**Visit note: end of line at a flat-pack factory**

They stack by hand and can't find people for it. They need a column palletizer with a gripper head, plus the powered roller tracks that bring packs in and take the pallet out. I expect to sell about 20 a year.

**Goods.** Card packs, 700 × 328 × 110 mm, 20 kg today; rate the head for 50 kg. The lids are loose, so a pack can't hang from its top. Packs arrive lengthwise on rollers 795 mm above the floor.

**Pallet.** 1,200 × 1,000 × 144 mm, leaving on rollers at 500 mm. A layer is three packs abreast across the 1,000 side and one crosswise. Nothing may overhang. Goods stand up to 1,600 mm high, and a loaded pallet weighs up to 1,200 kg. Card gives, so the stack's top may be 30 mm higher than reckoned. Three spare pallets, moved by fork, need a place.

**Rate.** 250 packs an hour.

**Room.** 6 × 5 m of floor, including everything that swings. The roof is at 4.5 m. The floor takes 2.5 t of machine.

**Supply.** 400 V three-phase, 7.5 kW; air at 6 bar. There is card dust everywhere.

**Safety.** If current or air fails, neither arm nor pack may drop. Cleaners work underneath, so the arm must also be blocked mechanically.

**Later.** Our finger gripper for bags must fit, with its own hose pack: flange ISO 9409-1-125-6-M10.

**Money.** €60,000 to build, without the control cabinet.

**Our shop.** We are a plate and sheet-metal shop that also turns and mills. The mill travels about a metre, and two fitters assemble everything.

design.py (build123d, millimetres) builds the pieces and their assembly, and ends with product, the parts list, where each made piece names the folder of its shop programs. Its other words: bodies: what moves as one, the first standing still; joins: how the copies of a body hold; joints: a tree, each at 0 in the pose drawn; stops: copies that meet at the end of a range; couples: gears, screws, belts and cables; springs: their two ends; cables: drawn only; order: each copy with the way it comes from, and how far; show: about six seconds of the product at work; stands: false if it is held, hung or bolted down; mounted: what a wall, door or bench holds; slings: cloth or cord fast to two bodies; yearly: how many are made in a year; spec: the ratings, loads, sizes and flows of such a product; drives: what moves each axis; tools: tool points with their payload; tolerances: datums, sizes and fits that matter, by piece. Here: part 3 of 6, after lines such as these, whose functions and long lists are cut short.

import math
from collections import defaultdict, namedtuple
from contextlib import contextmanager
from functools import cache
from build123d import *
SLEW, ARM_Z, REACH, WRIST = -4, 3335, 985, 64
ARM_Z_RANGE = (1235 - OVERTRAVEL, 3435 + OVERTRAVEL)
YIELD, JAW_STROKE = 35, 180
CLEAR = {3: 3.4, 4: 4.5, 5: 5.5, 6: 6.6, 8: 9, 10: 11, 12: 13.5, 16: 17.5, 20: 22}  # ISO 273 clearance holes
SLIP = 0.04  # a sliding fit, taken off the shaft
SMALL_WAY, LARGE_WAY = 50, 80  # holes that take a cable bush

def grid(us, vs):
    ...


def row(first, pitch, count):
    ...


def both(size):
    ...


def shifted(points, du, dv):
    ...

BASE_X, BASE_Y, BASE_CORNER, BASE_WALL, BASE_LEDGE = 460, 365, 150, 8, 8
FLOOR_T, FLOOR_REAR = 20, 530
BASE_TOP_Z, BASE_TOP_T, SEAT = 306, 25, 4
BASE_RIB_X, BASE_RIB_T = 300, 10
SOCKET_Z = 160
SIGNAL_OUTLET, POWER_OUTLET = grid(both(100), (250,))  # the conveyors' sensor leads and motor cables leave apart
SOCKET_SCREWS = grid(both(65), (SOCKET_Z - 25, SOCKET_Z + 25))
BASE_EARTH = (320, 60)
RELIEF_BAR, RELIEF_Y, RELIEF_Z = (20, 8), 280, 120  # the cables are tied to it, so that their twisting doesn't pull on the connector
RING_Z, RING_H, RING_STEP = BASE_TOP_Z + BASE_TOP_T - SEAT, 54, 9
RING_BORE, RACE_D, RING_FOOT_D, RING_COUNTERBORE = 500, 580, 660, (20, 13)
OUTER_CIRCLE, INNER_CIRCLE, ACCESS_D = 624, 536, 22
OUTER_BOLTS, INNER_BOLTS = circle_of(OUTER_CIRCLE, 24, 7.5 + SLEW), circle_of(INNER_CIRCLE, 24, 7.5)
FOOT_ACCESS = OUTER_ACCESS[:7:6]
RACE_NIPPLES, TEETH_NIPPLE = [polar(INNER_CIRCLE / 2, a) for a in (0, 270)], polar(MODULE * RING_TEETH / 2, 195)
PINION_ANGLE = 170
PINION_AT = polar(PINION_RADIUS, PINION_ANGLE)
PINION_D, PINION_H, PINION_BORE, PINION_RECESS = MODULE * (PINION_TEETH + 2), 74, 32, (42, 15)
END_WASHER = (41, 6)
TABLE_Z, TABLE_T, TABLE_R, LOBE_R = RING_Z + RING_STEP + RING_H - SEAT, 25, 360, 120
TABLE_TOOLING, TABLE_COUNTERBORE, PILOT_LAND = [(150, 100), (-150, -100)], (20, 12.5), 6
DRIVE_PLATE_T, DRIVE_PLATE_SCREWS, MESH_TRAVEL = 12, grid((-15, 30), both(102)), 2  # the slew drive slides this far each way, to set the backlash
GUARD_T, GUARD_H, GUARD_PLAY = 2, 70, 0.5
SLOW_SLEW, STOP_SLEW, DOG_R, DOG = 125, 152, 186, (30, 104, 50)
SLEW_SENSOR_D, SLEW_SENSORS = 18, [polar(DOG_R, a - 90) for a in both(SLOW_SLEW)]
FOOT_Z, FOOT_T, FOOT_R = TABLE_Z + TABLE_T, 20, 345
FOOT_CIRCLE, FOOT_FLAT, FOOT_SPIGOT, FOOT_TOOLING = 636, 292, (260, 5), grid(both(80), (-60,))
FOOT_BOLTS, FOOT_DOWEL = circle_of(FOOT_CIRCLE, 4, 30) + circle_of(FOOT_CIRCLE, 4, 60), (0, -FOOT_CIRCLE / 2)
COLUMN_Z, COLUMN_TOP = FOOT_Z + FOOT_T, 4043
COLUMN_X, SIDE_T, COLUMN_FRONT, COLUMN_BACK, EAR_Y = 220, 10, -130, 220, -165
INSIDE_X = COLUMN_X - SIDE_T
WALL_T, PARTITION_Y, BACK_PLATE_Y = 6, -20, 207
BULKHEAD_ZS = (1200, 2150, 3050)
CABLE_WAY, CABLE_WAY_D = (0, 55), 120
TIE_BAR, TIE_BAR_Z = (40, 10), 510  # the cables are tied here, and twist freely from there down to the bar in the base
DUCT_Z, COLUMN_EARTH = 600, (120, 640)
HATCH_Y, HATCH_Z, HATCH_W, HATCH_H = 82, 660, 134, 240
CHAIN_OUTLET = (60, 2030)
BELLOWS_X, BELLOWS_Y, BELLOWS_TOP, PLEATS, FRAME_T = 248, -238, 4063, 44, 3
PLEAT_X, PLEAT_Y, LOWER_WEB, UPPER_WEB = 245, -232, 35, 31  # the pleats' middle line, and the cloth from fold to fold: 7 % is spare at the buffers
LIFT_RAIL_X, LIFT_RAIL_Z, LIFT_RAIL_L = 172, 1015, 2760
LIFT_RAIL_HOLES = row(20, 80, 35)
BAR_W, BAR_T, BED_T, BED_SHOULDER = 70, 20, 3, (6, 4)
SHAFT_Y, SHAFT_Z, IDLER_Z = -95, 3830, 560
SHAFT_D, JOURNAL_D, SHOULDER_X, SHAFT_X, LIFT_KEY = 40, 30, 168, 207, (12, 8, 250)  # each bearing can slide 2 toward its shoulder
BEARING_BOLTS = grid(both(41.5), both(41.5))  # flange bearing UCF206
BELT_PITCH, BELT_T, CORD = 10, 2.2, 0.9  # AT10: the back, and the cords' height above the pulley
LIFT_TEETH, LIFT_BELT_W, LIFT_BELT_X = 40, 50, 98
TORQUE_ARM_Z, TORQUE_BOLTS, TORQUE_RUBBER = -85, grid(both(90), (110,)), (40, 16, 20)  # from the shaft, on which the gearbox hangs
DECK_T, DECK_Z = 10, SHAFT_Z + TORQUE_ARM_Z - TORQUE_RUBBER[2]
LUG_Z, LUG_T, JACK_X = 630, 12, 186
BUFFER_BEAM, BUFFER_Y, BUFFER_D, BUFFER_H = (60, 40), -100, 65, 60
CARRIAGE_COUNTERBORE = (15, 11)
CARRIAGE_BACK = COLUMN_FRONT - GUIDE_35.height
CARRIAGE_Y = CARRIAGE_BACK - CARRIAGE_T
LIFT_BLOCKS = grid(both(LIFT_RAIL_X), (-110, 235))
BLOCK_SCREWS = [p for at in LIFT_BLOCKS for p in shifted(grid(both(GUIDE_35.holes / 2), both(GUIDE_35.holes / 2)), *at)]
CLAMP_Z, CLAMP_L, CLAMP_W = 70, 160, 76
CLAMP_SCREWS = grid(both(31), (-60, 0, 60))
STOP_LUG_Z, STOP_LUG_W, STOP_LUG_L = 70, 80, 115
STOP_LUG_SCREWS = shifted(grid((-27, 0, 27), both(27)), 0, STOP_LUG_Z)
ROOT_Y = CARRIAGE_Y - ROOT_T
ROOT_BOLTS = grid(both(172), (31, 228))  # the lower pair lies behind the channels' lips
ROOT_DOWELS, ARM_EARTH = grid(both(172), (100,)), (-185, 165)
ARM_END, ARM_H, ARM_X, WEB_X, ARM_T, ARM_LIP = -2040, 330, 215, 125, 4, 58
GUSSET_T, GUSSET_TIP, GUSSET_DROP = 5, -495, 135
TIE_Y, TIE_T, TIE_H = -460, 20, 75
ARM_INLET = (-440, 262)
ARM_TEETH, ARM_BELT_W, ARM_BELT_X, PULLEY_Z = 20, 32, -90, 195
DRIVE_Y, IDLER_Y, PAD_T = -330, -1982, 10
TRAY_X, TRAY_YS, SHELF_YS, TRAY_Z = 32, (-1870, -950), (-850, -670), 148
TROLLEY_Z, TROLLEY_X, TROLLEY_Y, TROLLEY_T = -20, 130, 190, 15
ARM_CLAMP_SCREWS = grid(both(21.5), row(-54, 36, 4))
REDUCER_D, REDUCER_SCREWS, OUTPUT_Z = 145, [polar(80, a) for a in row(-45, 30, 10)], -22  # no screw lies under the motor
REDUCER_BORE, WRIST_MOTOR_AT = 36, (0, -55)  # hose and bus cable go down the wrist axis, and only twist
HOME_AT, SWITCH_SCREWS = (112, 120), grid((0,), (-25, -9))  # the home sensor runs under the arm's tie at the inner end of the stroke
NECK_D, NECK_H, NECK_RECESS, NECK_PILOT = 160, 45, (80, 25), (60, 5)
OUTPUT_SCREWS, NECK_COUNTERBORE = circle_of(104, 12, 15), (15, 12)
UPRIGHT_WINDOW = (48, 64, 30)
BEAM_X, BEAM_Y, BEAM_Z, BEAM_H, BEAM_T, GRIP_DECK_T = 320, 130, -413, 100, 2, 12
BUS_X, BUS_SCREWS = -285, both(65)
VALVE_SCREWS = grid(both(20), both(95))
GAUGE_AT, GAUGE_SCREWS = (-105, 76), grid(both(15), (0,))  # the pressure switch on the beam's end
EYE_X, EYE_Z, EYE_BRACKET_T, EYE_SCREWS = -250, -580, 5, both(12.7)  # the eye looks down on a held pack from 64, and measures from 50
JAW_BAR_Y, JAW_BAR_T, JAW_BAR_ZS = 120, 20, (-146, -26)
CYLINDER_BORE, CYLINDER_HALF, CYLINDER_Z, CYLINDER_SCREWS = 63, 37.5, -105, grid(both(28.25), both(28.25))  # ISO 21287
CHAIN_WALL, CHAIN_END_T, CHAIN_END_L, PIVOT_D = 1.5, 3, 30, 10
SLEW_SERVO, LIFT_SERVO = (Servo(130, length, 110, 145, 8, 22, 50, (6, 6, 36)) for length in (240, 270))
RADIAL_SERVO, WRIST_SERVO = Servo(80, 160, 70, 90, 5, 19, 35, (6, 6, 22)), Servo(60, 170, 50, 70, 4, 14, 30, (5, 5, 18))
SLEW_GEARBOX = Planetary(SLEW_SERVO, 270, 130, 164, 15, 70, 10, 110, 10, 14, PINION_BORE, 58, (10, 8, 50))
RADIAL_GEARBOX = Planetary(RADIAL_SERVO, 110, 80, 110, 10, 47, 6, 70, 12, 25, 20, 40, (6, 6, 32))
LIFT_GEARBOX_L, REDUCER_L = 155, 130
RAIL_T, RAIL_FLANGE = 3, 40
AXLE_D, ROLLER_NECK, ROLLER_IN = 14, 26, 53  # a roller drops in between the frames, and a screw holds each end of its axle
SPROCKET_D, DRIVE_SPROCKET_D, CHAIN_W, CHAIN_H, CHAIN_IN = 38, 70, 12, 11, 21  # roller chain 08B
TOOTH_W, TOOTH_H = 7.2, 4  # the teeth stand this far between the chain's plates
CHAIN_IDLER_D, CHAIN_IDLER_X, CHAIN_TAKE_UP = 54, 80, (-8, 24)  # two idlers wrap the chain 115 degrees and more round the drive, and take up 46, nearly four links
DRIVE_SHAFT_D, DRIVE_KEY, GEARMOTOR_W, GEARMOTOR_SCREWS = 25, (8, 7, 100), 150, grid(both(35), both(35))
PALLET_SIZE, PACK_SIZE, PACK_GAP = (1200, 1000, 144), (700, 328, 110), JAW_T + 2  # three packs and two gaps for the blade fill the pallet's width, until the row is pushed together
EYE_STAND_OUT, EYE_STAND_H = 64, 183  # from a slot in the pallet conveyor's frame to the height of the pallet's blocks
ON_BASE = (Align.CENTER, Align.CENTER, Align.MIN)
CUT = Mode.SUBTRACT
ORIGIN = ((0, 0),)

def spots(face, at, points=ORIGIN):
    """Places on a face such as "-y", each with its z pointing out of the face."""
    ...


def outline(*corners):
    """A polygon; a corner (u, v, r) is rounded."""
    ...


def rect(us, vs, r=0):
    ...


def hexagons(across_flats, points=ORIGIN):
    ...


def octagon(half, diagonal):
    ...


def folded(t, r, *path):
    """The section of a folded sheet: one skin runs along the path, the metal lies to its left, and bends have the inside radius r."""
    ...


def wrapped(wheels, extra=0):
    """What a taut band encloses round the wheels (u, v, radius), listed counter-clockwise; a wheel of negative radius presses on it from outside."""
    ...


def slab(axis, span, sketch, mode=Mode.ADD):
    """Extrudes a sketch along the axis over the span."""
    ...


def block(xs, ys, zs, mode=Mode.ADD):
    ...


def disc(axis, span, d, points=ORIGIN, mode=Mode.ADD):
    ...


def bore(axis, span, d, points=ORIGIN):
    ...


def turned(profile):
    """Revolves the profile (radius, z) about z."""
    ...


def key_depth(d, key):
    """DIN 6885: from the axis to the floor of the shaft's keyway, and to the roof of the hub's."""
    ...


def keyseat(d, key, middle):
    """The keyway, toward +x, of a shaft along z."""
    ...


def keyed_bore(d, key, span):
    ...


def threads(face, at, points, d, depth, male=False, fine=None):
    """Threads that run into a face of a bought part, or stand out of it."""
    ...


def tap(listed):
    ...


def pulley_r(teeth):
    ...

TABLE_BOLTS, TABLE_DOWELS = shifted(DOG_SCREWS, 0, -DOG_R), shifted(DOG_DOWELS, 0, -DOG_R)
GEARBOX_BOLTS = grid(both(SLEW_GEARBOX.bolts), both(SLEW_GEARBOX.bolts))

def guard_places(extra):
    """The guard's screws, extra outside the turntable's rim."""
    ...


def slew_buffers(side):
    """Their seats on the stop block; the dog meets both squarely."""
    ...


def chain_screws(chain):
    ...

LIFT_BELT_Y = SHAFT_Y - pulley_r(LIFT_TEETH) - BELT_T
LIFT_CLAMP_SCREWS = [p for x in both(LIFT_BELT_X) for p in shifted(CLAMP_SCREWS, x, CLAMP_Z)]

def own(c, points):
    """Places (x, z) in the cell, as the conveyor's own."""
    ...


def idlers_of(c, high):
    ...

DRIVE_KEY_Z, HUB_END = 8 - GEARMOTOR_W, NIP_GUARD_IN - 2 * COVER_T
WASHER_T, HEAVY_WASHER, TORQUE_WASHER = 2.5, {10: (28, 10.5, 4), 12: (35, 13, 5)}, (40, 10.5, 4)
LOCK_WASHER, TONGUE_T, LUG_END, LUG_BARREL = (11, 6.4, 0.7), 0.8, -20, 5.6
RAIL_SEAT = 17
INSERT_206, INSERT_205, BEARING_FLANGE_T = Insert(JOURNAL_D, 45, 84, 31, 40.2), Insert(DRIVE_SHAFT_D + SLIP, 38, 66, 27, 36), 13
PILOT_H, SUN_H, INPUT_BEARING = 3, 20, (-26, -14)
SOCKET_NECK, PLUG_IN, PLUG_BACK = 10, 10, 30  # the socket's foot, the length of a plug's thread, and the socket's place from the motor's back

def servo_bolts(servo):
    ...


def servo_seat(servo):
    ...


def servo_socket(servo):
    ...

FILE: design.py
def rotor_span(servo):
    return (0.15 * servo.length, 0.62 * servo.length)


def make_servo(servo):
    half, stack, (low, high) = servo.size / 2, 0.8 * servo.length, rotor_span(servo)
    with BuildPart() as piece:
        slab("z", (0, servo_seat(servo)), rect(both(half), both(half), half / 4))
        slab("z", (0, stack), octagon(half, servo.pcd / 2 - servo.screw))
        slab("z", (stack, servo.length), octagon(half - 2, servo.pcd / 2 - servo.screw - 2))  # brake and encoder
        disc("z", (-PILOT_H, 0), servo.pilot - SLIP)
        disc("y", (0, half + SOCKET_NECK), 26, servo_socket(servo))  # M23 hybrid socket
        disc("y", (0, half + SOCKET_NECK + PLUG_IN), 23, servo_socket(servo))
        bore("z", (0, servo_seat(servo)), CLEAR[servo.screw], servo_bolts(servo))
        bore("z", (-PILOT_H, stack), servo.shaft + 0.06)
        bore("z", (low - 0.05, high + 0.05), 0.55 * servo.size + 1)
    return piece.part


def rotor_key(servo):
    return servo.key[2] / 2 + 3 - servo.shaft_l


def make_rotor(servo):
    with BuildPart() as piece:
        disc("z", (-servo.shaft_l, 0.78 * servo.length), servo.shaft)
        disc("z", rotor_span(servo), 0.55 * servo.size)
        keyseat(servo.shaft, servo.key, rotor_key(servo))
    return piece.part


def motor_threads(servo, face, at, middle=(0, 0)):
    return threads(face, at, shifted(servo_bolts(servo), *middle), servo.screw, 2.25 * servo.screw)


def motor_mount(servo, axis, at, deep, middle=(0, 0), thick=30):
    """The gearbox's flange for the servo, and the room of its input."""
    slab(axis, (at - thick, at), Pos(*middle) * rect(both(servo.size / 2), both(servo.size / 2), servo.size / 7))
    bore(axis, (at - PILOT_H - 1, at), servo.pilot, [middle])
    bore(axis, (at - deep - 1, at), 2 * servo.shaft + 0.06, [middle])
    bore(axis, (at + INPUT_BEARING[0] - 0.03, at + INPUT_BEARING[1] + 0.03), 2 * servo.shaft + 12.06, [middle])
    tap(motor_threads(servo, "+" + axis, at, middle))


def make_input(servo, deep):
    """A gearbox's input; the servo's flange lies on z = 0."""
    hub = -PILOT_H - 3
    with BuildPart() as piece:
        disc("z", (-deep, hub), 2 * servo.shaft)
        disc("z", INPUT_BEARING, 2 * servo.shaft + 12)
        keyed_bore(servo.shaft + SLIP, servo.key, (-servo.shaft_l - 2, hub))
    return piece.part


def carrier_span(box):
    return (0.1 * box.length, 0.4 * box.length)


def input_depth(box):
    return box.length - carrier_span(box)[1] + SUN_H


def make_planetary(box):
    low, high = carrier_span(box)
    with BuildPart() as piece:
        slab("z", (0, box.flange_t), rect(both(box.flange / 2), both(box.flange / 2), 8))
        disc("z", (0, box.length), box.body - 2)
        disc("z", (-box.pilot_l, 0), box.pilot - SLIP)
        motor_mount(box.servo, "z", box.length, input_depth(box))
        bore("z", (low - 0.05, high + 0.05), 0.75 * box.body + 1)
        bore("z", (-box.pilot_l, low), box.shaft + 10.06)
        bore("z", (0, box.flange_t), CLEAR[box.screw], grid(both(box.bolts), both(box.bolts)))
    return piece.part


def output_threads(box):
    return threads("-z", -box.shoulder - box.shaft_l, ORIGIN, 12 if box.shaft > 30 else 6, 28 if box.shaft > 30 else 16)


def key_middle(box):
    return -box.shoulder - box.shaft_l / 2


def make_planet_carrier(box):
    with BuildPart() as piece:
        disc("z", carrier_span(box), 0.75 * box.body)
        disc("z", (-box.shoulder, carrier_span(box)[0]), box.shaft + 10)
        disc("z", (-box.shoulder - box.shaft_l, 0), box.shaft - SLIP)
        bore("z", (carrier_span(box)[1] - SUN_H - 0.1, box.length), 2 * box.servo.shaft + 0.5)
        keyseat(box.shaft, box.key, key_middle(box))
        tap(output_threads(box))
    return piece.part


CROWN_R, HOLLOW_D, TORQUE_ARM_T = 60, 56, 15
PULLEY_RIM = 4
HOLLOW_X = LIFT_BELT_X - LIFT_BELT_W / 2 - PULLEY_RIM
BEVEL_INPUT = LIFT_GEARBOX_L - CROWN_R - 1


def make_bevel_gearbox():
    """Its hollow shaft lies on x, its input on +y."""
    arm = (TORQUE_ARM_Z, TORQUE_ARM_Z + TORQUE_ARM_T)
    with BuildPart() as piece:
        disc("x", both(60), 148)
        slab("y", (0, LIFT_GEARBOX_L), octagon(60, 68))
        block(both(50), (85, 135), (TORQUE_ARM_Z, 0))
        slab("z", arm, rect(both(115), (85, 135), 20))
        motor_mount(LIFT_SERVO, "y", LIFT_GEARBOX_L, BEVEL_INPUT)
        bore("x", both(60), HOLLOW_D + 0.06)
        bore("x", both(25.05), 2 * CROWN_R + 1)
        bore("z", arm, TORQUE_RUBBER[1] + 6, TORQUE_BOLTS)
    return piece.part


def make_bevel_output():
    with BuildPart() as piece:
        disc("z", both(HOLLOW_X), HOLLOW_D)
        disc("z", both(25), 2 * CROWN_R)
        keyed_bore(SHAFT_D, LIFT_KEY, both(HOLLOW_X))
    return piece.part


REDUCER_FLANGE_T, FLEXSPLINE_TOP = 10, 88
REDUCER_INPUT = REDUCER_L - FLEXSPLINE_TOP - 1
REDUCER_THREADS = threads("-z", OUTPUT_Z, OUTPUT_SCREWS, 8, 14)
# Output flange, crossed rollers, flexspline and the tube that shields the hoses: diameter and span
OUTPUT_STEPS = ((120, OUTPUT_Z, 20), (132, -8, 8), (104, 20, FLEXSPLINE_TOP), (REDUCER_BORE + 8, FLEXSPLINE_TOP, REDUCER_L))


def make_wrist_reducer():
    with BuildPart() as piece:
        disc("z", (-TROLLEY_T, 0), REDUCER_D - SLIP)
        disc("z", (0, REDUCER_FLANGE_T), 175)
        disc("z", (0, 70), 130)
        disc("z", (0, FLEXSPLINE_TOP + 8), 116)
        disc("z", (0, REDUCER_L), 70)
        motor_mount(WRIST_SERVO, "z", REDUCER_L, REDUCER_INPUT, WRIST_MOTOR_AT, thick=50)
        for d, low, high in OUTPUT_STEPS:
            bore("z", (low - 0.03, high + 0.03), d + 0.06)
        bore("z", (0, REDUCER_FLANGE_T), CLEAR[6], REDUCER_SCREWS)
    return piece.part


def make_reducer_output():
    with BuildPart() as piece:
        for d, *span in OUTPUT_STEPS:
            disc("z", span, d)
        disc("z", (OUTPUT_Z - NECK_PILOT[1], OUTPUT_Z), NECK_PILOT[0] - SLIP)
        bore("z", (OUTPUT_Z - NECK_PILOT[1], REDUCER_L), REDUCER_BORE)
        tap(REDUCER_THREADS)
    return piece.part


# ================================================================ bought: belts, bellows and cable chains

def pulley_threads(teeth, d, key, screw):
    return threads("+x", pulley_r(teeth), ORIGIN, screw, pulley_r(teeth) - key_depth(d, key)[1])


def flanged_wheel(teeth, belt_w):
    r, half = pulley_r(teeth), belt_w / 2 + PULLEY_RIM
    with BuildSketch() as toothed:
        Circle(r)
        with PolarLocations(r - 1, teeth):
            Trapezoid(7.8, 3, 65, rotation=90, mode=CUT)
    slab("z", both(half), toothed.sketch)
    for side in both(1):
        disc("z", (side * (half - 2.5), side * half), 2 * r + 7)


@cache
def make_pulley(teeth, belt_w, d, key, screw):
    with BuildPart() as piece:
        flanged_wheel(teeth, belt_w)
        keyed_bore(d, key, both(belt_w))
        tap(pulley_threads(teeth, d, key, screw))
    return piece.part


def make_idler():
    with BuildPart() as piece:
        flanged_wheel(ARM_TEETH, ARM_BELT_W)
        bore("z", both(ARM_BELT_W), 17.06)
    return piece.part


@cache
def make_belt(width, *wheels):
    with BuildPart() as piece:
        slab("x", both(width / 2), wrapped(list(wheels), BELT_T))
        slab("x", both(width / 2), wrapped(list(wheels)), CUT)
    return piece.part


LIFT_CLAMP_T, ARM_CLAMP_T = 15, 10


@cache
def make_lift_belt_clamp():
    with BuildPart() as piece:
        block(both(CLAMP_W / 2), (0, LIFT_CLAMP_T), both(CLAMP_L / 2))
        bore("y", (0, LIFT_CLAMP_T), CLEAR[8], CLAMP_SCREWS)
    return piece.part


def make_arm_belt_clamp():
    with BuildPart() as piece:
        block(both(27), both(CLAMP_L / 2), (0, ARM_CLAMP_T))
        bore("z", (0, ARM_CLAMP_T), CLEAR[5], ARM_CLAMP_SCREWS)
    return piece.part


def make_bellows(high, web):
    """The pleats deepen about their middle line as the bellows shuts."""
    fold = math.sqrt(web ** 2 - (high / (2 * PLEATS)) ** 2)
    with BuildPart() as piece:
        folds = []
        for k in range(2 * PLEATS + 1):
            out, wall = fold * (k % 2 - 0.5) + 1, 2
            x, y = PLEAT_X + out, PLEAT_Y - out
            folds.append(Pos(0, 0, high * k / (2 * PLEATS)) * outline((-x, COLUMN_FRONT), (-x, y), (x, y), (x, COLUMN_FRONT), (x - wall, COLUMN_FRONT),
                                                                      (x - wall, y + wall), (wall - x, y + wall), (wall - x, COLUMN_FRONT)))
        loft(folds, ruled=True)
    return piece.part


def make_cable_chain(chain, near, far):
    """The loop's middle lies on x; the runs hang toward -z, the near one on -y."""
    def section(wall):
        r = chain.radius - wall
        return folded(chain.h - 2 * wall, chain.radius - chain.h - 0.5 + wall, (r, -far), (r, r), (-r, r), (-r, -near))

    middle, bent = chain.radius - chain.h / 2, round(math.pi * chain.radius / chain.pitch)
    gaps = [Pos(0, side * middle, -chain.pitch * k) for side, run in ((-1, near), (1, far)) for k in range(1, int((run - 40) / chain.pitch) + 1)]
    gaps += [Rot(180 * k / bent, 0, 0) * Pos(0, middle, 0) for k in range(bent + 1)]
    with BuildPart() as piece:
        slab("x", both(chain.w / 2), section(0))
        slab("x", both(chain.w / 2 - CHAIN_WALL), section(CHAIN_WALL), CUT)
        with Locations(*gaps):
            Box(chain.w - 12, chain.h + 6, 0.4 * chain.pitch, mode=CUT)
        bore("x", both(chain.w), PIVOT_D + 0.2, [(-middle, CHAIN_END_L / 2 - near), (middle, CHAIN_END_L / 2 - far)])
    return piece.part


@cache
def make_chain_end(chain):
    """Its two pivots stand in the eyes of the end link."""
    with BuildPart() as piece:
        slab("z", (0, CHAIN_END_T), rect(both(chain.w / 2 + 2 * chain.screw + 4), both(CHAIN_END_L / 2), 3))
        for side in both(1):
            block((side * (chain.w / 2 + 0.2), side * (chain.w / 2 + 2.5)), both(CHAIN_END_L / 2), (0, chain.h))
            disc("x", (side * (chain.w / 2 - 3), side * (chain.w / 2 + 1)), PIVOT_D, [(0, CHAIN_END_T + chain.h / 2)])
        bore("z", (0, CHAIN_END_T), CLEAR[chain.screw], grid(chain_screws(chain), (0,)))
    return piece.part


# ================================================================ bought: air and electrics

CYLINDER_YS, PISTON_YS = (-JAW_BAR_Y, JAW_STROKE + 49 - JAW_BAR_Y), (19 - JAW_BAR_Y, 30 - JAW_BAR_Y)
OPEN_PORT, GRIP_PORT, G_EIGHTH = CYLINDER_YS[0] + 9, CYLINDER_YS[1] - 9, (9.73, 0.907)
CYLINDER_THREADS = threads("-y", CYLINDER_YS[0], CYLINDER_SCREWS, 8, 17) + threads("-x", -CYLINDER_HALF, [(GRIP_PORT, 0)], G_EIGHTH[0], 9, fine=G_EIGHTH[1])
PISTON_THREADS = threads("+y", JAW_BAR_Y, ORIGIN, 10, 24)
CHECK_VALVE_THREADS, CHECK_VALVE_PORTS = threads("-z", 0, ORIGIN, G_EIGHTH[0], 7, male=True, fine=G_EIGHTH[1]), (10, 32)


def make_cylinder():
    """It grips as it draws its rod in."""
    rear, front = CYLINDER_YS
    with BuildPart() as piece:
        slab("y", CYLINDER_YS, octagon(CYLINDER_HALF - 2, 48))
        for cap in ((rear, rear + 18), (front - 18, front)):
            slab("y", cap, rect(both(CYLINDER_HALF), both(CYLINDER_HALF), 4))
        bore("y", (PISTON_YS[0], PISTON_YS[1] + JAW_STROKE), CYLINDER_BORE)
        bore("y", (0, front), 20.06)
        bore("x", (-CYLINDER_HALF, 10 - CYLINDER_HALF), 8.2, [(OPEN_PORT, 0)])  # push-in fitting for hose 8
        tap(CYLINDER_THREADS[:4])
        tap(CYLINDER_THREADS[4:])
    return piece.part


def make_piston():
    with BuildPart() as piece:
        disc("y", (PISTON_YS[1], JAW_BAR_Y), 20)
        disc("y", PISTON_YS, CYLINDER_BORE - 0.06)
        tap(PISTON_THREADS)
    return piece.part


def make_check_valve():
    """It is screwed straight into the cylinder's port; its hose leaves toward -x, its pilot hose at the top."""
    hose, top = CHECK_VALVE_PORTS
    with BuildPart() as piece:
        turned([(0, -7), (G_EIGHTH[0] / 2, -7), (G_EIGHTH[0] / 2, 0), (8, 0), (8, top - 10), (5, top - 8), (5, top), (0, top)])
        disc("x", (-24, 0), 14, [(0, hose)])
        bore("x", (-24, -12), 8.2, [(0, hose)])
        bore("z", (top - 10, top), 4.2)
    return piece.part


MODULE_FOOT_T, VALVE_H, BUS_H, SENSOR_H, EYE_H = 8, 62, 42, 15, 13
BUS_SOCKETS, VALVE_SOCKET = grid(both(15), row(-39, 26, 4)), (-15, UPRIGHT_WINDOW[0])
GAUGE_SOCKET, GAUGE_PORT, SLEW_SENSOR_L = (0, 8), (0, -10), 60
BUS_THREADS, SENSOR_THREADS = (threads(*at, 12, PLUG_IN + 2, fine=1) for at in (("+z", BUS_H, BUS_SOCKETS), ("-x", -15, [(0, SENSOR_H / 2)])))
VALVE_THREADS = [threads(face, x, [VALVE_SOCKET], 12, PLUG_IN + 2, fine=1)[0] for face, x in (("-x", -26), ("+x", 26))]
GAUGE_THREADS = threads("-z", 0, [GAUGE_SOCKET], 12, PLUG_IN + 2, fine=1) + threads("-z", 0, GAUGE_SCREWS, 4, 9)
SLEW_SENSOR_THREADS = threads("+z", 0, ORIGIN, SLEW_SENSOR_D, BASE_TOP_T, male=True, fine=1) + threads("-z", BASE_TOP_T - SLEW_SENSOR_L, ORIGIN, 12, PLUG_IN + 2, fine=1)
SERVO_PLUG_L, SENSOR_PLUG_L, GLAND_L = 55, 30, 24
SERVO_PLUG_THREADS = threads("-z", 0, ORIGIN, 23, PLUG_IN + 2, fine=1)
SENSOR_PLUG_THREADS = threads("-z", 0, ORIGIN, 12, PLUG_IN, male=True, fine=1)
GLAND = (20, 24, 9.2)  # thread, across the flats, and the cable that it is closed on


@cache
def make_servo_plug():
    with BuildPart() as piece:
        turned([(0, 0), (14, 0), (14, 18), (12, 20), (12, SERVO_PLUG_L - 6), (9, SERVO_PLUG_L), (0, SERVO_PLUG_L)])
        tap(SERVO_PLUG_THREADS)
    return piece.part

@cache
def make_sensor_plug():
    with BuildPart() as piece:
        turned([(0, -PLUG_IN), (6, -PLUG_IN), (6, 0), (7, 0), (7, 18), (5, SENSOR_PLUG_L), (0, SENSOR_PLUG_L)])
    return piece.part


@cache
def make_cable_gland():
    d, flats, cable_d = GLAND
    with BuildPart() as piece:
        turned([(0, -PLUG_IN), (d / 2, -PLUG_IN), (d / 2, 0), (flats / 2 - 1, 0), (flats / 2 - 1, GLAND_L, d / 4), (0, GLAND_L)])
        slab("z", (0, 16), hexagons(flats))
        bore("z", (-PLUG_IN, GLAND_L), cable_d)
    return piece.part


def make_valve_terminal():
    with BuildPart() as piece:
        slab("z", (0, MODULE_FOOT_T), rect(both(28), both(105), 5))
        block(both(28), both(84), (0, 30))
        for y in row(-63, 42, 4):
            slab("z", (30, VALVE_H), rect(both(26), (y - 19, y + 19), 4))
        bore("z", (0, MODULE_FOOT_T), CLEAR[5], VALVE_SCREWS)
        tap(VALVE_THREADS)
    return piece.part


def make_bus_module():
    with BuildPart() as piece:
        slab("z", (0, MODULE_FOOT_T), rect(both(30), both(75), 8))
        slab("z", (0, BUS_H - 8), rect(both(30), both(56), 4))
        disc("z", (0, BUS_H), 16, BUS_SOCKETS)
        tap(BUS_THREADS)
        bore("z", (0, MODULE_FOOT_T), CLEAR[5], grid((0,), BUS_SCREWS))
    return piece.part


@cache
def make_flat_sensor():
    with BuildPart() as piece:
        slab("z", (0, SENSOR_H), rect(both(15), both(32), 4))
        bore("z", (0, SENSOR_H), CLEAR[4], SWITCH_SCREWS)
        tap(SENSOR_THREADS)
    return piece.part


def make_pressure_switch():
    with BuildPart() as piece:
        slab("z", (0, 36), rect(both(20), both(22), 4))
        tap(GAUGE_THREADS[:1])
        tap(GAUGE_THREADS[1:])
        bore("z", (0, 10), 4.2, [GAUGE_PORT])
    return piece.part


@cache
def make_slew_sensor():
    """Its lock nut lies under z = 0."""
    with BuildPart() as piece:
        disc("z", (BASE_TOP_T - SLEW_SENSOR_L, BASE_TOP_T), SLEW_SENSOR_D)
        slab("z", (-4, 0), hexagons(24))
        tap(SLEW_SENSOR_THREADS[1:])
    return piece.part


EYE_PLATE = (EYE_STAND_OUT - 6, EYE_STAND_OUT - 1)
EYE_STAND_THREADS = threads("-z", 0, ORIGIN, 10, 22) + threads("-z", EYE_PLATE[0], shifted(grid((0,), EYE_SCREWS), 0, EYE_STAND_H), 3, 5)


@cache
def make_eye_stand():
    """Stud, cross clamp, rod and plate; the frame's outside lies on z = 0, and y points up."""
    with BuildPart() as piece:
        disc("z", (0, EYE_STAND_OUT), 18)
        slab("z", (EYE_STAND_OUT - 14, EYE_STAND_OUT + 14), rect(both(14), both(14), 3))
        disc("y", (-90, EYE_STAND_H - 18), 12, [(0, EYE_STAND_OUT)])
        slab("z", EYE_PLATE, rect(both(15), (EYE_STAND_H - 22, EYE_STAND_H + 22), 3))
        tap(EYE_STAND_THREADS[:1])
        tap(EYE_STAND_THREADS[1:])
    return piece.part


@cache
def make_photo_eye():
    with BuildPart() as piece:
        slab("z", (0, EYE_H), rect(both(14), both(19), 4))
        bore("z", (0, EYE_H), CLEAR[3], grid((0,), EYE_SCREWS))
    return piece.part


CONNECTOR_T = 5


def make_base_connector():
    """It lies against y = 0 with its middle on the axis."""
    with BuildPart() as piece:
        slab("y", (0, CONNECTOR_T), rect(both(75), both(36), 6))
        slab("y", (-BASE_WALL, 34), rect(both(54), both(29), 8))
        slab("y", (16, 34), rect(both(50), both(25), 5), CUT)
        bore("y", (0, CONNECTOR_T), CLEAR[6], shifted(SOCKET_SCREWS, 0, -SOCKET_Z))
    return piece.part


@cache
def make_cable_bush(hole):
    r = hole / 2
    with BuildPart() as piece:
        turned([(r - 3, 2, 1), (r - 3, -8), (r - 0.5, -8), (r + 0.4, -6), (r + 0.4, 0), (r + 4, 0), (r + 4, 2)])
    return piece.part


def make_foot_bush():
    """It lines the whole hole in the column's foot, and is rounded at both ends."""
    r, low = CABLE_WAY_D / 2, -FOOT_T - FOOT_SPIGOT[1]
    with BuildPart() as piece:
        turned([(r - 5, 5, 4), (r - 5, low - 5, 3), (r, low - 5), (r + 0.4, low - 2), (r + 0.4, 0), (r + 4, 0), (r + 4, 5, 2)])
    return piece.part


@cache
def make_access_plug():
    r = ACCESS_D / 2
    with BuildPart() as piece:
        turned([(0, -8), (r - 0.5, -8), (r + 0.3, -6), (r + 0.3, 0), (r + 3, 0), (r + 3, 2, 1), (0, 2)])
    return piece.part


@cache
def make_shaft_plug():
    with BuildPart() as piece:
        turned([(0, 3), (32, 3), (32, -8), (34.5, -8), (35.4, -6), (35.4, 0), (40, 0), (40, 6, 3), (0, 6)])
    return piece.part


# ================================================================ bought: conveyors

FOOT_STEM = (22, 175)
FOOT_THREADS = threads("+z", FOOT_STEM[0] + 14, ORIGIN, 16, FOOT_STEM[1] - FOOT_STEM[0] - 14, male=True)


@cache
def make_foot():
    with BuildPart() as piece:
        turned([(0, 0), (60, 0), (60, 8, 3), (20, FOOT_STEM[0], 10), (8, FOOT_STEM[0]), (8, FOOT_STEM[1] - 1), (7, FOOT_STEM[1]), (0, FOOT_STEM[1])])
        slab("z", (FOOT_STEM[0], FOOT_STEM[0] + 12), hexagons(19))
    return piece.part


def axle_threads(c):
    return threads("-y", RAIL_T - c.half, ORIGIN, 8, 18) + threads("+y", c.half - RAIL_T, ORIGIN, 8, 18)


@cache
def make_axle(c):
    with BuildPart() as piece:
        disc("y", both(c.half - RAIL_T), AXLE_D)
        tap(axle_threads(c))
    return piece.part


@cache
def make_roller(c):
    near, far, chain = RAIL_T + 1 - c.half, c.half - ROLLER_IN, c.half - CHAIN_IN
    with BuildPart() as piece:
        disc("y", (near, far), c.roller_d)
        disc("y", (far, -near), ROLLER_NECK)
        disc("y", (chain - TOOTH_W / 2, chain + TOOTH_W / 2), SPROCKET_D + 2 * TOOTH_H)
        bore("y", (near + 15, far - 15), c.roller_d - 4)
        bore("y", both(c.half), AXLE_D + 0.06)
    return piece.part


def chain_wheels(c):
    first, drive, last = own(c, [(c.rollers[0], c.axle_z), c.drive, (c.rollers[-1], c.axle_z)])
    before, after = ((*at, -CHAIN_IDLER_D / 2 - CHAIN_H) for at in idlers_of(c, c.idler_z))
    return [(*first, SPROCKET_D / 2), before, (*drive, DRIVE_SPROCKET_D / 2), after, (*last, SPROCKET_D / 2)]


def make_roller_chain(c):
    with BuildPart() as piece:
        slab("y", both(CHAIN_W / 2), wrapped(chain_wheels(c), CHAIN_H))
        slab("y", both(CHAIN_W / 2), wrapped(chain_wheels(c)), CUT)
        slab("y", both(TOOTH_W / 2 + 0.15), wrapped(chain_wheels(c), TOOTH_H), CUT)
    return piece.part


IDLER_STUD_THREADS = threads("+z", -RAIL_T, ORIGIN, 10, 22)


@cache
def make_chain_idler_stud():
    """The frame's outside lies on z = 0."""
    with BuildPart() as piece:
        disc("z", (-RAIL_T - 8, -RAIL_T), 44)
        disc("z", (-CHAIN_IN - 8, -RAIL_T), 17)
        disc("z", (-CHAIN_IN - 3, -CHAIN_IN + 3), 29)  # the row of balls
        tap(IDLER_STUD_THREADS)
    return piece.part


@cache
def make_chain_idler():
    with BuildPart() as piece:
        disc("z", (-CHAIN_IN - 7, -CHAIN_IN + 7), 40)
        disc("z", (-CHAIN_IN - TOOTH_W / 2, -CHAIN_IN + TOOTH_W / 2), CHAIN_IDLER_D)
        bore("z", (-CHAIN_IN - 7, -CHAIN_IN + 7), 17.06)
        bore("z", (-CHAIN_IN - 3.03, -CHAIN_IN + 3.03), 29.06)
    return piece.part


HUB_SPAN, HUB_D, HUB_SCREW_Z = (-HUB_END, -10), 46, -35
HUB_THREADS = threads("+x", HUB_D / 2, [(0, HUB_SCREW_Z)], 6, HUB_D / 2 - key_depth(DRIVE_SHAFT_D, DRIVE_KEY)[1])
GEARMOTOR_THREADS = threads("-z", 0, GEARMOTOR_SCREWS, 8, 18)
MOTOR_END, MOTOR_Z, TERMINAL_AT, TERMINAL_HALF = 320, 85, (160, 155), 38
TERMINAL_ENTRY, TERMINAL_IN = ("+y", TERMINAL_HALF, [TERMINAL_AT]), 30
TERMINAL_THREADS = threads(*TERMINAL_ENTRY, GLAND[0], PLUG_IN + 2, fine=1.5)


@cache
def make_drive_sprocket():
    """The frame's outside lies on z = 0."""
    with BuildPart() as piece:
        disc("z", HUB_SPAN, HUB_D)
        disc("z", (-CHAIN_IN - TOOTH_W / 2, -CHAIN_IN + TOOTH_W / 2), DRIVE_SPROCKET_D + 2 * TOOTH_H)
        keyed_bore(DRIVE_SHAFT_D + SLIP, DRIVE_KEY, HUB_SPAN)
        tap(HUB_THREADS)
    return piece.part


@cache
def make_gearmotor():
    with BuildPart() as piece:
        slab("z", (0, GEARMOTOR_W - 5), rect(both(58), both(58), 14))
        disc("x", (45, MOTOR_END - 70), 108, [(0, MOTOR_Z)])
        disc("x", (MOTOR_END - 70, MOTOR_END), 116, [(0, MOTOR_Z)])  # fan cowl
        slab("z", (MOTOR_Z, MOTOR_Z + 85), rect((120, 200), both(TERMINAL_HALF), 6))  # terminal box
        tap(TERMINAL_THREADS)
        bore("y", (TERMINAL_HALF - TERMINAL_IN, TERMINAL_HALF), 10, [TERMINAL_AT])
        bore("z", (0, GEARMOTOR_W), 40.06)
        bore("z", (44.95, 85.05), 81)
        tap(GEARMOTOR_THREADS)
    return piece.part


@cache
def make_gearmotor_output():
    span = (HUB_SPAN[1], GEARMOTOR_W)
    with BuildPart() as piece:
        disc("z", span, 40)
        disc("z", (45, 85), 80)
        keyed_bore(DRIVE_SHAFT_D + SLIP, DRIVE_KEY, span)
    return piece.part


@cache
def make_pallet():
    (length, width, high), board = PALLET_SIZE, 22
    xs, ys = ((-edge, 0, edge) for edge in (length / 2 - 72.5, width / 2 - 50))
    with BuildPart() as piece:
        for y in ys:
            block(both(length / 2), (y - 50, y + 50), (0, board))
        with Locations(*[(x, y, board) for x, y in grid(xs, ys)]):
            Box(145, 100, high - 3 * board, align=ON_BASE)
        for x in xs:
            block((x - 72.5, x + 72.5), both(width / 2), (high - 2 * board, high - board))
        with Locations((0, 0, high - board)), GridLocations(0, (width - 100) / 5, 1, 6):
            Box(length, 100, board, align=ON_BASE)
    return piece.part


@cache
def make_pack():
    with BuildPart() as piece:
        Box(*PACK_SIZE, align=ON_BASE)
        fillet(piece.edges(), 22)
    return piece.part

# ================================================================ layout: every copy, its link and its way in, in the order of assembly

Link = namedtuple("Link", "body frame")
AT, BODIES, JOINS, ORDER, FASTENERS = defaultdict(list), defaultdict(list), [], [[]], {}
X, Y, Z, HERE = Vector(1, 0, 0), Vector(0, 1, 0), Vector(0, 0, 1), [Pos()]
STANDARDS = {"Cap screw": "ISO4762", "Button screw": "ISO7380", "Countersunk screw": "ISO10642", "Hexagon bolt": "ISO4017", "Set screw": "ISO4026", "Earth screw": "ISO4762", "Clamp screw": "ISO4026"}


def within(link, at=Pos(), body=None):
    return Link(body or link.body, link.frame * at)


GROUND = Link("ground", Pos())
COLUMN = within(GROUND, Rot(0, 0, SLEW), "column")
ARM = within(COLUMN, Pos(0, 0, ARM_Z), "arm")
TROLLEY = within(ARM, Pos(0, -REACH, TROLLEY_Z), "trolley")
WRIST_LINK = within(TROLLEY, Pos(0, 0, OUTPUT_Z - NECK_H) * Rot(0, 0, WRIST), "wrist")
GRIPPER = within(WRIST_LINK, body="gripper")
DECK = within(GRIPPER, Pos(0, 0, BEAM_Z))
REAR_JAW = within(DECK, body="rear jaw")
CHECK_VALVE = within(DECK, spots("-x", -CYLINDER_HALF, [(GRIP_PORT, CYLINDER_Z)])[0])
GAUGE = within(DECK, spots("+x", BEAM_X, [GAUGE_AT])[0])
SLEW_SEAT = within(COLUMN, Pos(*PINION_AT, FOOT_Z + DRIVE_PLATE_T))
PINION = within(SLEW_SEAT, Rot(0, 0, PINION_ANGLE + 180), "pinion")
LOCK_PIN = within(ARM, spots("-y", CARRIAGE_Y, [(0, STOP_LUG_Z)])[0], "lock pin")
LIFT_SHAFT, IDLER_SHAFT = (within(COLUMN, spots("+x", 0, [(SHAFT_Y, z)])[0], body) for z, body in ((SHAFT_Z, "lift shaft"), (IDLER_Z, "idler shaft")))
RADIAL_PULLEY = within(ARM, spots("-x", -WEB_X - PAD_T, [(DRIVE_Y, PULLEY_Z)])[0] * Rot(0, 0, 90), "radial pulley")
RADIAL_IDLER = within(ARM, spots("+x", ARM_BELT_X, [(IDLER_Y, PULLEY_Z)])[0], "radial idler")
SERVOS = {"Slew": within(SLEW_SEAT, Pos(0, 0, SLEW_GEARBOX.length)),
          "Lift": within(COLUMN, spots("+y", SHAFT_Y + LIFT_GEARBOX_L, [(0, SHAFT_Z)])[0]),
          "Radial": within(RADIAL_PULLEY, Pos(0, 0, RADIAL_GEARBOX.length) * Rot(0, 0, -90), "arm"),
          "Wrist": within(TROLLEY, Pos(*WRIST_MOTOR_AT, REDUCER_L))}


def xyz(link, *at):
    return [round(v, 3) for v in (link.frame * Pos(*at)).position]


def way(link, move):
    return [round(v, 6) for v in (link.frame * Pos(move)).position - link.frame.position]


def place(link, name, places=HERE):
    first = len(AT[name]) + 1
    AT[name] += [link.frame * at for at in places]
    copies = [f"{name}-{k}" for k in range(first, len(AT[name]) + 1)]
    BODIES[link.body] += copies
    return copies


def put(link, copies, *moves):
    """One step of the order; the moves lead from the place outward."""
    coming = {"from": way(link, moves[0].normalized()), "travel": moves[0].length} if len(moves) == 1 else {"path": [way(link, m) for m in moves]} if moves else {}
    ORDER[-1].append({"put": list(copies), **coming})
    return copies


def fit(link, name, places, *moves):
    return put(link, place(link, name, places), *moves)


def lay(link, name, places, how):
    ORDER[-1].append({"put": place(link, name, places), "in_place": how})
    return ORDER[-1][-1]["put"]


@contextmanager
def group(name, link, *moves):
    ORDER.append([])
    yield
    steps = ORDER.pop()
    ORDER[-1].append({"group": name, "steps": steps})
    put(link, ["@" + name], *moves)


def along_axes(link, name, places, travel, *then):
    """Fits pieces along their own z, those of one direction in one step."""
    steps, copies = defaultdict(list), []
    for at in places:
        steps[tuple(round(v, 6) for v in Plane(at).z_dir)].append(at)
    for out, alike in steps.items():
        copies += fit(link, name, alike, Vector(out) * travel, *then)
    return copies


def screws(link, kind, d, length, places, *then):
    locked = length <= 3.5 * d and kind not in ("Earth screw", "Clamp screw")  # short screws stretch too little to stay tight alone
    name = f"{kind} M{d}x{length}" + ", thread lock" * locked
    FASTENERS[name] = f"{STANDARDS[kind]} M{d}x{length}"
    return along_axes(link, name, places, length + 3, *then)


EARTH_POINTS = {}


def earth_point(name, link, at, *then):
    """A serrated washer bites through the paint under the earth wire's ring lug."""
    stud = EARTH_POINTS[name] = within(link, at[0] * Pos(0, 0, LOCK_WASHER[2]))
    along_axes(stud, "Serrated washer M6", [Pos(0, 0, -LOCK_WASHER[2])], 13, *then)
    along_axes(stud, "Ring lug", HERE, 13, *then)
    screws(stud, "Earth screw", 6, 10, [Pos(0, 0, TONGUE_T)], LUG_BARREL * Z, *then)


def join(how, copies, *hosts):
    JOINS.extend([a, b, how] for a in copies for host in hosts for b in host)


def join_each(how, copies, hosts):
    JOINS.extend([a, b, how] for a, b in zip(copies, hosts))


def clinch(link, host, places, *then, travel=45):
    join("press", along_axes(link, "Clinch nut M6", places, travel, *then), host)


def cable_bush(link, host, hole, places):
    join("press", along_axes(link, f"Cable bush {hole}", places, 150), [host])


def unit(fixed, name, moving, part, *moves):
    """The two parts of a bought unit."""
    return put(fixed, place(fixed, name) + place(moving, part), *moves)


def rotor_of(axis):
    return within(SERVOS[axis], body=f"{axis.lower()} rotor")


def gearbox(axis, housing, output, *moves):
    copies = place(housing, f"{axis} gearbox") + place(output, f"{axis} gearbox output") + place(rotor_of(axis), f"{axis} gearbox input")
    return put(housing, copies, *moves)


def mount_servo(axis, servo, screw_length):
    link = SERVOS[axis]
    with group(f"{axis.lower()} servo", link, (servo.shaft_l + 30) * Z):
        unit(link, f"{axis} servo", rotor_of(axis), f"{axis} rotor")
        fit(rotor_of(axis), "Motor key {}x{}x{}".format(*servo.key), [Pos(0, 0, rotor_key(servo))], 100 * X)
    screws(link, "Cap screw", servo.screw, screw_length, spots("+z", servo_seat(servo), servo_bolts(servo)))


CABLE_ENDS = {}


def plug_in(name, link, kind, length, at, *then):
    """A plug or gland that is screwed to its socket; its cable leaves at the far end."""
    along_axes(link, kind, at, PLUG_IN + 3, *then)
    CABLE_ENDS[name] = within(link, at[0] * Pos(0, 0, length))


def plug_servo(axis, servo):
    plug_in(axis, SERVOS[axis], "Servo plug", SERVO_PLUG_L, spots("+y", servo.size / 2 + SOCKET_NECK, servo_socket(servo)))


def plug_sensor(name, link, at, *then):
    plug_in(name, link, "Sensor plug", SENSOR_PLUG_L, at, *then)


def build_base():
    floor = fit(GROUND, "Floor plate", HERE)
    ribs = fit(GROUND, "Base rib", [Pos(x, 0, FLOOR_T) for x in both(BASE_RIB_X)], 400 * Z)
    join("weld", fit(GROUND, "Strain relief bar", [Pos(0, RELIEF_Y, RELIEF_Z)], 400 * Z), ribs)
    rear = fit(GROUND, "Base rear wall", [Pos(0, 0, FLOOR_T)], 400 * Z)
    front = fit(GROUND, "Base front wall", [Pos(0, 0, FLOOR_T) * Rot(0, 0, 180)], 400 * Z)
    top = fit(GROUND, "Base top", [Pos(0, 0, BASE_TOP_Z)], 100 * Z)
    join("weld", ribs + rear + front, floor, top)
    join("weld", front, rear)
    deck = within(GROUND, Pos(0, 0, BASE_TOP_Z + BASE_TOP_T))
    join("weld", fit(deck, "Stop block", HERE, 100 * Z), top)
    earth_point("Base", GROUND, spots("-x", BASE_RIB_X - BASE_RIB_T / 2, shifted([BASE_EARTH], 0, FLOOR_T)), 280 * Z - 320 * X, -400 * Y)
    cable_bush(GROUND, "Base front wall-1", SMALL_WAY, spots("-y", -BASE_Y, [SIGNAL_OUTLET, POWER_OUTLET]))
    fit(GROUND, "Base connector", [Pos(0, BASE_Y, SOCKET_Z)], 200 * Y)
    screws(GROUND, "Cap screw", 6, 12, spots("+y", BASE_Y + CONNECTOR_T, SOCKET_SCREWS))
    for k, at in enumerate(SLEW_SENSORS, 1):
        inward = -Vector(at)
        fit(GROUND, "Slew sensor", [Pos(*at, BASE_TOP_Z)], -40 * Z, inward, 200 * Z)
        plug_sensor(f"slew {k}", GROUND, spots("-z", BASE_TOP_Z + BASE_TOP_T - SLEW_SENSOR_L, [at]), inward, 300 * Z)
    for side in both(1):
        along_axes(deck, "Slew buffer", slew_buffers(side), 20, 100 * Z)


def build_turntable():
    table, inner = within(COLUMN, Pos(0, 0, TABLE_Z)), within(COLUMN, Pos(0, 0, RING_Z + RING_STEP))
    with group("turntable", table, 150 * Z):
        fit(table, "Turntable", HERE)
        join("press", fit(table, "Dowel 10x24", spots("+z", -12, TABLE_DOWELS), -40 * Z), ["Turntable-1", "Stop dog-1"])
        fit(table, "Stop dog", [Pos(0, -DOG_R, 0)], -80 * Z)
        screws(table, "Cap screw", 12, 35, spots("+z", TABLE_T - TABLE_COUNTERBORE[1], TABLE_BOLTS))
        unit(within(GROUND, Pos(0, 0, RING_Z)), "Slewing ring outer", inner, "Slewing ring inner", -100 * Z)
        screws(inner, "Cap screw", 12, 60, spots("-z", RING_COUNTERBORE[1], INNER_BOLTS))
    screws(GROUND, "Cap screw", 12, 60, spots("+z", RING_Z + RING_H - RING_COUNTERBORE[1], OUTER_BOLTS), 60 * Z)
    fit(table, "Grease nipple", spots("+z", SEAT, RACE_NIPPLES) + spots("+z", TABLE_T, [TEETH_NIPPLE]), 60 * Z)
    fit(table, "Gear guard", HERE, 150 * Z)
    screws(table, "Button screw", 6, 12, guard_places(GUARD_PLAY + GUARD_T))


LOW_BUFFER_Z = ARM_Z_RANGE[0] + STOP_LUG_Z - STOP_LUG_W / 2 - BUFFER_H
HIGH_BUFFER_Z = ARM_Z_RANGE[1] + STOP_LUG_Z + STOP_LUG_W / 2 + BUFFER_H
LIFT_BUFFERS = spots("+z", LOW_BUFFER_Z, [(0, BUFFER_Y)]) + spots("-z", HIGH_BUFFER_Z, [(0, BUFFER_Y)])


def rail_places(x, y):
    """What lies along the right rail, and end for end along the left one."""
    return [Pos(0, 0, LIFT_RAIL_Z + LIFT_RAIL_L / 2) * Rot(0, turn, 0) * Pos(x, y, -LIFT_RAIL_L / 2) for turn in (180, 0)]


def build_column():
    with group("column", COLUMN, 200 * Z):
        foot = fit(COLUMN, "Column foot", [Pos(0, 0, FOOT_Z)])
        sides = fit(COLUMN, "Column left side", [Pos(-COLUMN_X, 0, 0)], -300 * X)
        partition = fit(COLUMN, "Partition", [Pos(0, PARTITION_Y, COLUMN_Z)], 700 * X)
        bulkheads = fit(COLUMN, "Bulkhead", [Pos(0, 0, z) for z in BULKHEAD_ZS], 500 * X)
        tie_bar = fit(COLUMN, "Cable tie bar", [Pos(0, CABLE_WAY[1] - 7.5, TIE_BAR_Z)], 500 * X)
        sides += fit(COLUMN, "Column right side", [Pos(COLUMN_X, 0, 0)], 300 * X)
        back = fit(COLUMN, "Back plate", [Pos(0, BACK_PLATE_Y, COLUMN_Z)], 300 * Y)
        deck = fit(COLUMN, "Head deck", [Pos(0, 0, DECK_Z)], 400 * Z)
        join("weld", fit(COLUMN, "Lock rail", [Pos(0, PARTITION_Y, 0)], -300 * Y), partition)
        bars = fit(COLUMN, "Rail bar", rail_places(INSIDE_X - BAR_W / 2, COLUMN_FRONT + BED_T), -300 * Y)
        beams = fit(COLUMN, "Buffer beam", LIFT_BUFFERS, -400 * Y)
        lugs = fit(COLUMN, "Take-up lug", [Pos(0, SHAFT_Y, LUG_Z) * Rot(0, 0, turn) * Pos(JACK_X, 0, 0) for turn in (180, 0)], -400 * Y)
    join("weld", foot + bulkheads + deck, sides, partition, back)
    join("weld", partition + back + tie_bar, sides)
    join("weld", beams, bars)
    join_each("weld", bars + lugs, sides * 2)
    join_each("glue", lay(COLUMN, "Rail bed", rail_places(LIFT_RAIL_X, COLUMN_FRONT), "poured"), bars)
    join("press", fit(COLUMN, "Dowel 10x24", [Pos(*FOOT_DOWEL, FOOT_Z - 12)], 60 * Z), ["Turntable-1"], foot)
    screws(COLUMN, "Cap screw", 16, 40, spots("+z", COLUMN_Z, FOOT_BOLTS))
    join("press", fit(COLUMN, "Access plug", spots("+z", COLUMN_Z, FOOT_ACCESS + RACE_NIPPLES), 30 * Z), foot)
    join("press", fit(COLUMN, "Foot bush", [Pos(*CABLE_WAY, COLUMN_Z)], 35 * Z, 140 * X + 27 * Y, 190 * Z, 200 * X), foot)
    earth_point("Column", COLUMN, spots("+y", BACK_PLATE_Y + WALL_T, [COLUMN_EARTH]))
    cable_bush(COLUMN, "Back plate-1", LARGE_WAY, spots("+y", BACK_PLATE_Y + WALL_T, [(0, DUCT_Z)]))
    for hole, at in ((SMALL_WAY, (HATCH_Y, HATCH_Z)), (LARGE_WAY, CHAIN_OUTLET)):
        cable_bush(COLUMN, "Column left side-1", hole, spots("-x", -COLUMN_X, [at]))


def build_slew_drive():
    box, seat = SLEW_GEARBOX, SLEW_SEAT
    foot = -box.shoulder - PINION_H
    with group("slew drive", seat, 150 * Z):
        fit(seat, "Drive plate", [Pos(0, 0, -DRIVE_PLATE_T)])
        gearbox("Slew", seat, PINION, 100 * Z)
        screws(seat, "Cap screw", box.screw, 25, spots("+z", box.flange_t, GEARBOX_BOLTS))
        fit(PINION, "Pinion key", [Pos(0, 0, key_middle(box))], 100 * X)
        fit(PINION, "Pinion", [Pos(0, 0, foot)], -80 * Z)
        fit(PINION, "End washer", spots("-z", foot + PINION_RECESS[1]), -40 * Z)
        screws(PINION, "Hexagon bolt", 12, 30, spots("-z", foot + PINION_RECESS[1] - END_WASHER[1]))
    fit(seat, "Washer M12", spots("+z", 0, DRIVE_PLATE_SCREWS), 40 * Z)
    screws(seat, "Cap screw", 12, 35, spots("+z", WASHER_T, DRIVE_PLATE_SCREWS))  # tightened with the backlash set at the ring's tightest tooth
    mount_servo("Slew", box.servo, 25)
    plug_servo("Slew", box.servo)


def bearings_of(shaft):
    """Their set screws face the front."""
    return [within(shaft, spots(face, side * INSIDE_X)[0] * Rot(0, 0, 180)) for side, face in zip(both(1), ("+z", "-z"))]


def build_cross_shaft(shaft):
    """Pulleys and bearings of the lift shaft or the idler shaft."""
    for side, bearing in zip(both(1), bearings_of(shaft)):
        fit(shaft, "Lift pulley", [Pos(0, 0, side * LIFT_BELT_X)], side * 200 * Z)
        screws(shaft, "Set screw", 8, 25, spots("+x", key_depth(SHAFT_D, LIFT_KEY)[0] + LIFT_KEY[1] + 25, [(0, side * LIFT_BELT_X)]), 30 * X)
        unit(within(bearing, body="column"), "Square bearing", bearing, "Square bearing ring", -80 * Z)


def build_lift():
    rails = [(x, LIFT_RAIL_Z) for x in both(LIFT_RAIL_X)]
    fit(COLUMN, "Lift rail", [Pos(x, COLUMN_FRONT, z) for x, z in rails], -150 * Y)
    screws(COLUMN, "Cap screw", 8, 35, spots("-y", COLUMN_FRONT - RAIL_SEAT, [(x, z + s) for x, z in rails for s in LIFT_RAIL_HOLES]))
    fit(ARM, "Lift block", [Pos(x, COLUMN_FRONT, z) for x, z in LIFT_BLOCKS], 950 * Z)
    along_axes(COLUMN, "Buffer", LIFT_BUFFERS, 20, -300 * Y)
    torque_bolts, arm_top = shifted(TORQUE_BOLTS, 0, SHAFT_Y), DECK_Z + TORQUE_RUBBER[2] + TORQUE_ARM_T
    fit(COLUMN, "Torque rubber", spots("+z", DECK_Z, torque_bolts), 400 * Z)
    with group("lift drive", COLUMN, 400 * Z):
        fit(LIFT_SHAFT, "Lift shaft", HERE)
        fit(LIFT_SHAFT, "Lift key", HERE, 40 * X)
        gearbox("Lift", within(COLUMN, Pos(0, SHAFT_Y, SHAFT_Z)), LIFT_SHAFT, 320 * X)
        build_cross_shaft(LIFT_SHAFT)
        mount_servo("Lift", LIFT_SERVO, 25)
    for name, z in (("Torque sleeve", DECK_Z), ("Torque rubber", arm_top), ("Torque washer", arm_top + TORQUE_RUBBER[2])):
        fit(COLUMN, name, spots("+z", z, torque_bolts), 400 * Z)
    screws(COLUMN, "Cap screw", 10, 70, spots("+z", arm_top + TORQUE_RUBBER[2] + TORQUE_WASHER[2], torque_bolts))
    plug_servo("Lift", LIFT_SERVO)
    with group("idler shaft", COLUMN, -400 * Y):
        fit(IDLER_SHAFT, "Lift shaft", HERE)
        fit(IDLER_SHAFT, "Lift key", HERE, 40 * X)
        build_cross_shaft(IDLER_SHAFT)
    for side, (inward, outward) in zip(both(1), (("+x", "-x"), ("-x", "+x"))):
        for z, kind in ((SHAFT_Z, "Countersunk screw"), (IDLER_Z, "Button screw")):
            bolts = shifted(BEARING_BOLTS, SHAFT_Y, z)
            screws(COLUMN, kind, 10, 35, spots(outward, side * COLUMN_X, bolts))
            along_axes(COLUMN, "Nut M10", spots(inward, side * (INSIDE_X - BEARING_FLANGE_T), bolts), 24, -300 * Y)
    for bearing in bearings_of(LIFT_SHAFT) + bearings_of(IDLER_SHAFT):  # locked last, where the column has drawn them
        screws(bearing, "Set screw", 6, 8, spots("+x", (JOURNAL_D - SLIP) / 2 + 8, [(0, INSERT_206.width - 4.5)]), 100 * X)
    jacks = grid(both(JACK_X), (SHAFT_Y,))
    fit(COLUMN, "Nut M10", spots("+z", LUG_Z + LUG_T, jacks), 20 * Z, -300 * Y)
    screws(COLUMN, "Hexagon bolt", 10, 60, spots("+z", IDLER_Z + INSERT_206.boss / 2 + 60, jacks), -300 * Y)
    with group("carriage", ARM, -200 * Y):
        fit(ARM, "Carriage plate", [Pos(0, CARRIAGE_Y, 0)])
        fit(ARM, "Stop lug", [Pos(0, CARRIAGE_BACK, STOP_LUG_Z)], 50 * Y)
        screws(ARM, "Cap screw", 8, 30, spots("-y", CARRIAGE_Y + CARRIAGE_COUNTERBORE[1], STOP_LUG_SCREWS))
        unit(within(LOCK_PIN, body="arm"), "Lock plunger", LOCK_PIN, "Lock pin", 200 * Z)
        fit(ARM, "Belt pad", [Pos(x, CARRIAGE_BACK, CLAMP_Z) for x in both(LIFT_BELT_X)], 150 * Y)
        fit(ARM, "Lift belt clamp", [Pos(x, LIFT_BELT_Y + BELT_T, CLAMP_Z) for x in both(LIFT_BELT_X)], 150 * Y)
        screws(ARM, "Cap screw", 8, 60, spots("+y", LIFT_BELT_Y + BELT_T + LIFT_CLAMP_T, LIFT_CLAMP_SCREWS))
        join("press", fit(ARM, "Dowel 12x36", spots("-y", CARRIAGE_Y + 20, ROOT_DOWELS), -50 * Y), ["Carriage plate-1", "Root plate-1"])
    screws(ARM, "Cap screw", 8, 25, spots("-y", CARRIAGE_Y + CARRIAGE_COUNTERBORE[1], BLOCK_SCREWS))
    lay(COLUMN, "Lift belt", [Pos(x, 0, 0) for x in both(LIFT_BELT_X)], "wound")  # both ends go into the slackened clamp, which is then drawn tight


def build_arm():
    with group("arm", ARM, -150 * Y):
        root = fit(ARM, "Root plate", [Pos(0, ROOT_Y, 0)])
        right = fit(ARM, "Arm right channel", HERE, -100 * Y)
        join("weld", [copy for name in ("Chain tray", "Cable shelf") for copy in fit(ARM, name, [Pos(0, 0, TRAY_Z)], -300 * X)], right)
        tie = fit(ARM, "Arm tie", [Pos(0, TIE_Y, 0)], -400 * X)
        left = fit(ARM, "Arm left channel", HERE, -300 * X)
        join("weld", fit(ARM, "Gearbox pad", spots("-x", -WEB_X, [(DRIVE_Y, PULLEY_Z)]), -300 * X), left)
        roof = fit(ARM, "Arm roof", [Pos(0, 0, ARM_H)], 100 * Z)
        end = fit(ARM, "Arm end plate", [Pos(0, ARM_END, 0)], -100 * Y)
        gussets = fit(ARM, "Left gusset", [Pos(-ARM_X - GUSSET_T, ROOT_Y, 0)], -250 * X) + fit(ARM, "Right gusset", [Pos(ARM_X + GUSSET_T, ROOT_Y, 0)], 100 * X)
    join("weld", root + tie + roof + end, left, right)
    join("weld", roof + gussets, root)
    join_each("weld", gussets, left + right)
    for bolt in ROOT_BOLTS:
        screws(ARM, "Cap screw", 16, 40, spots("-y", ROOT_Y, [bolt]), (ARM_H / 2 - bolt[1]) * Z, math.copysign(150, bolt[0]) * X)
    earth_point("Arm", ARM, spots("-y", ROOT_Y, [ARM_EARTH]), -200 * X)
    cable_bush(ARM, "Arm left channel-1", SMALL_WAY, spots("-x", -WEB_X, [ARM_INLET]))


def on_webs(x, y, z):
    """Rails and blocks stand on the inside of both webs, with their own z toward the tip."""
    return [Plane((side * x, y, z), (0, 0, -side), (0, -1, 0)).location for side in (1, -1)]
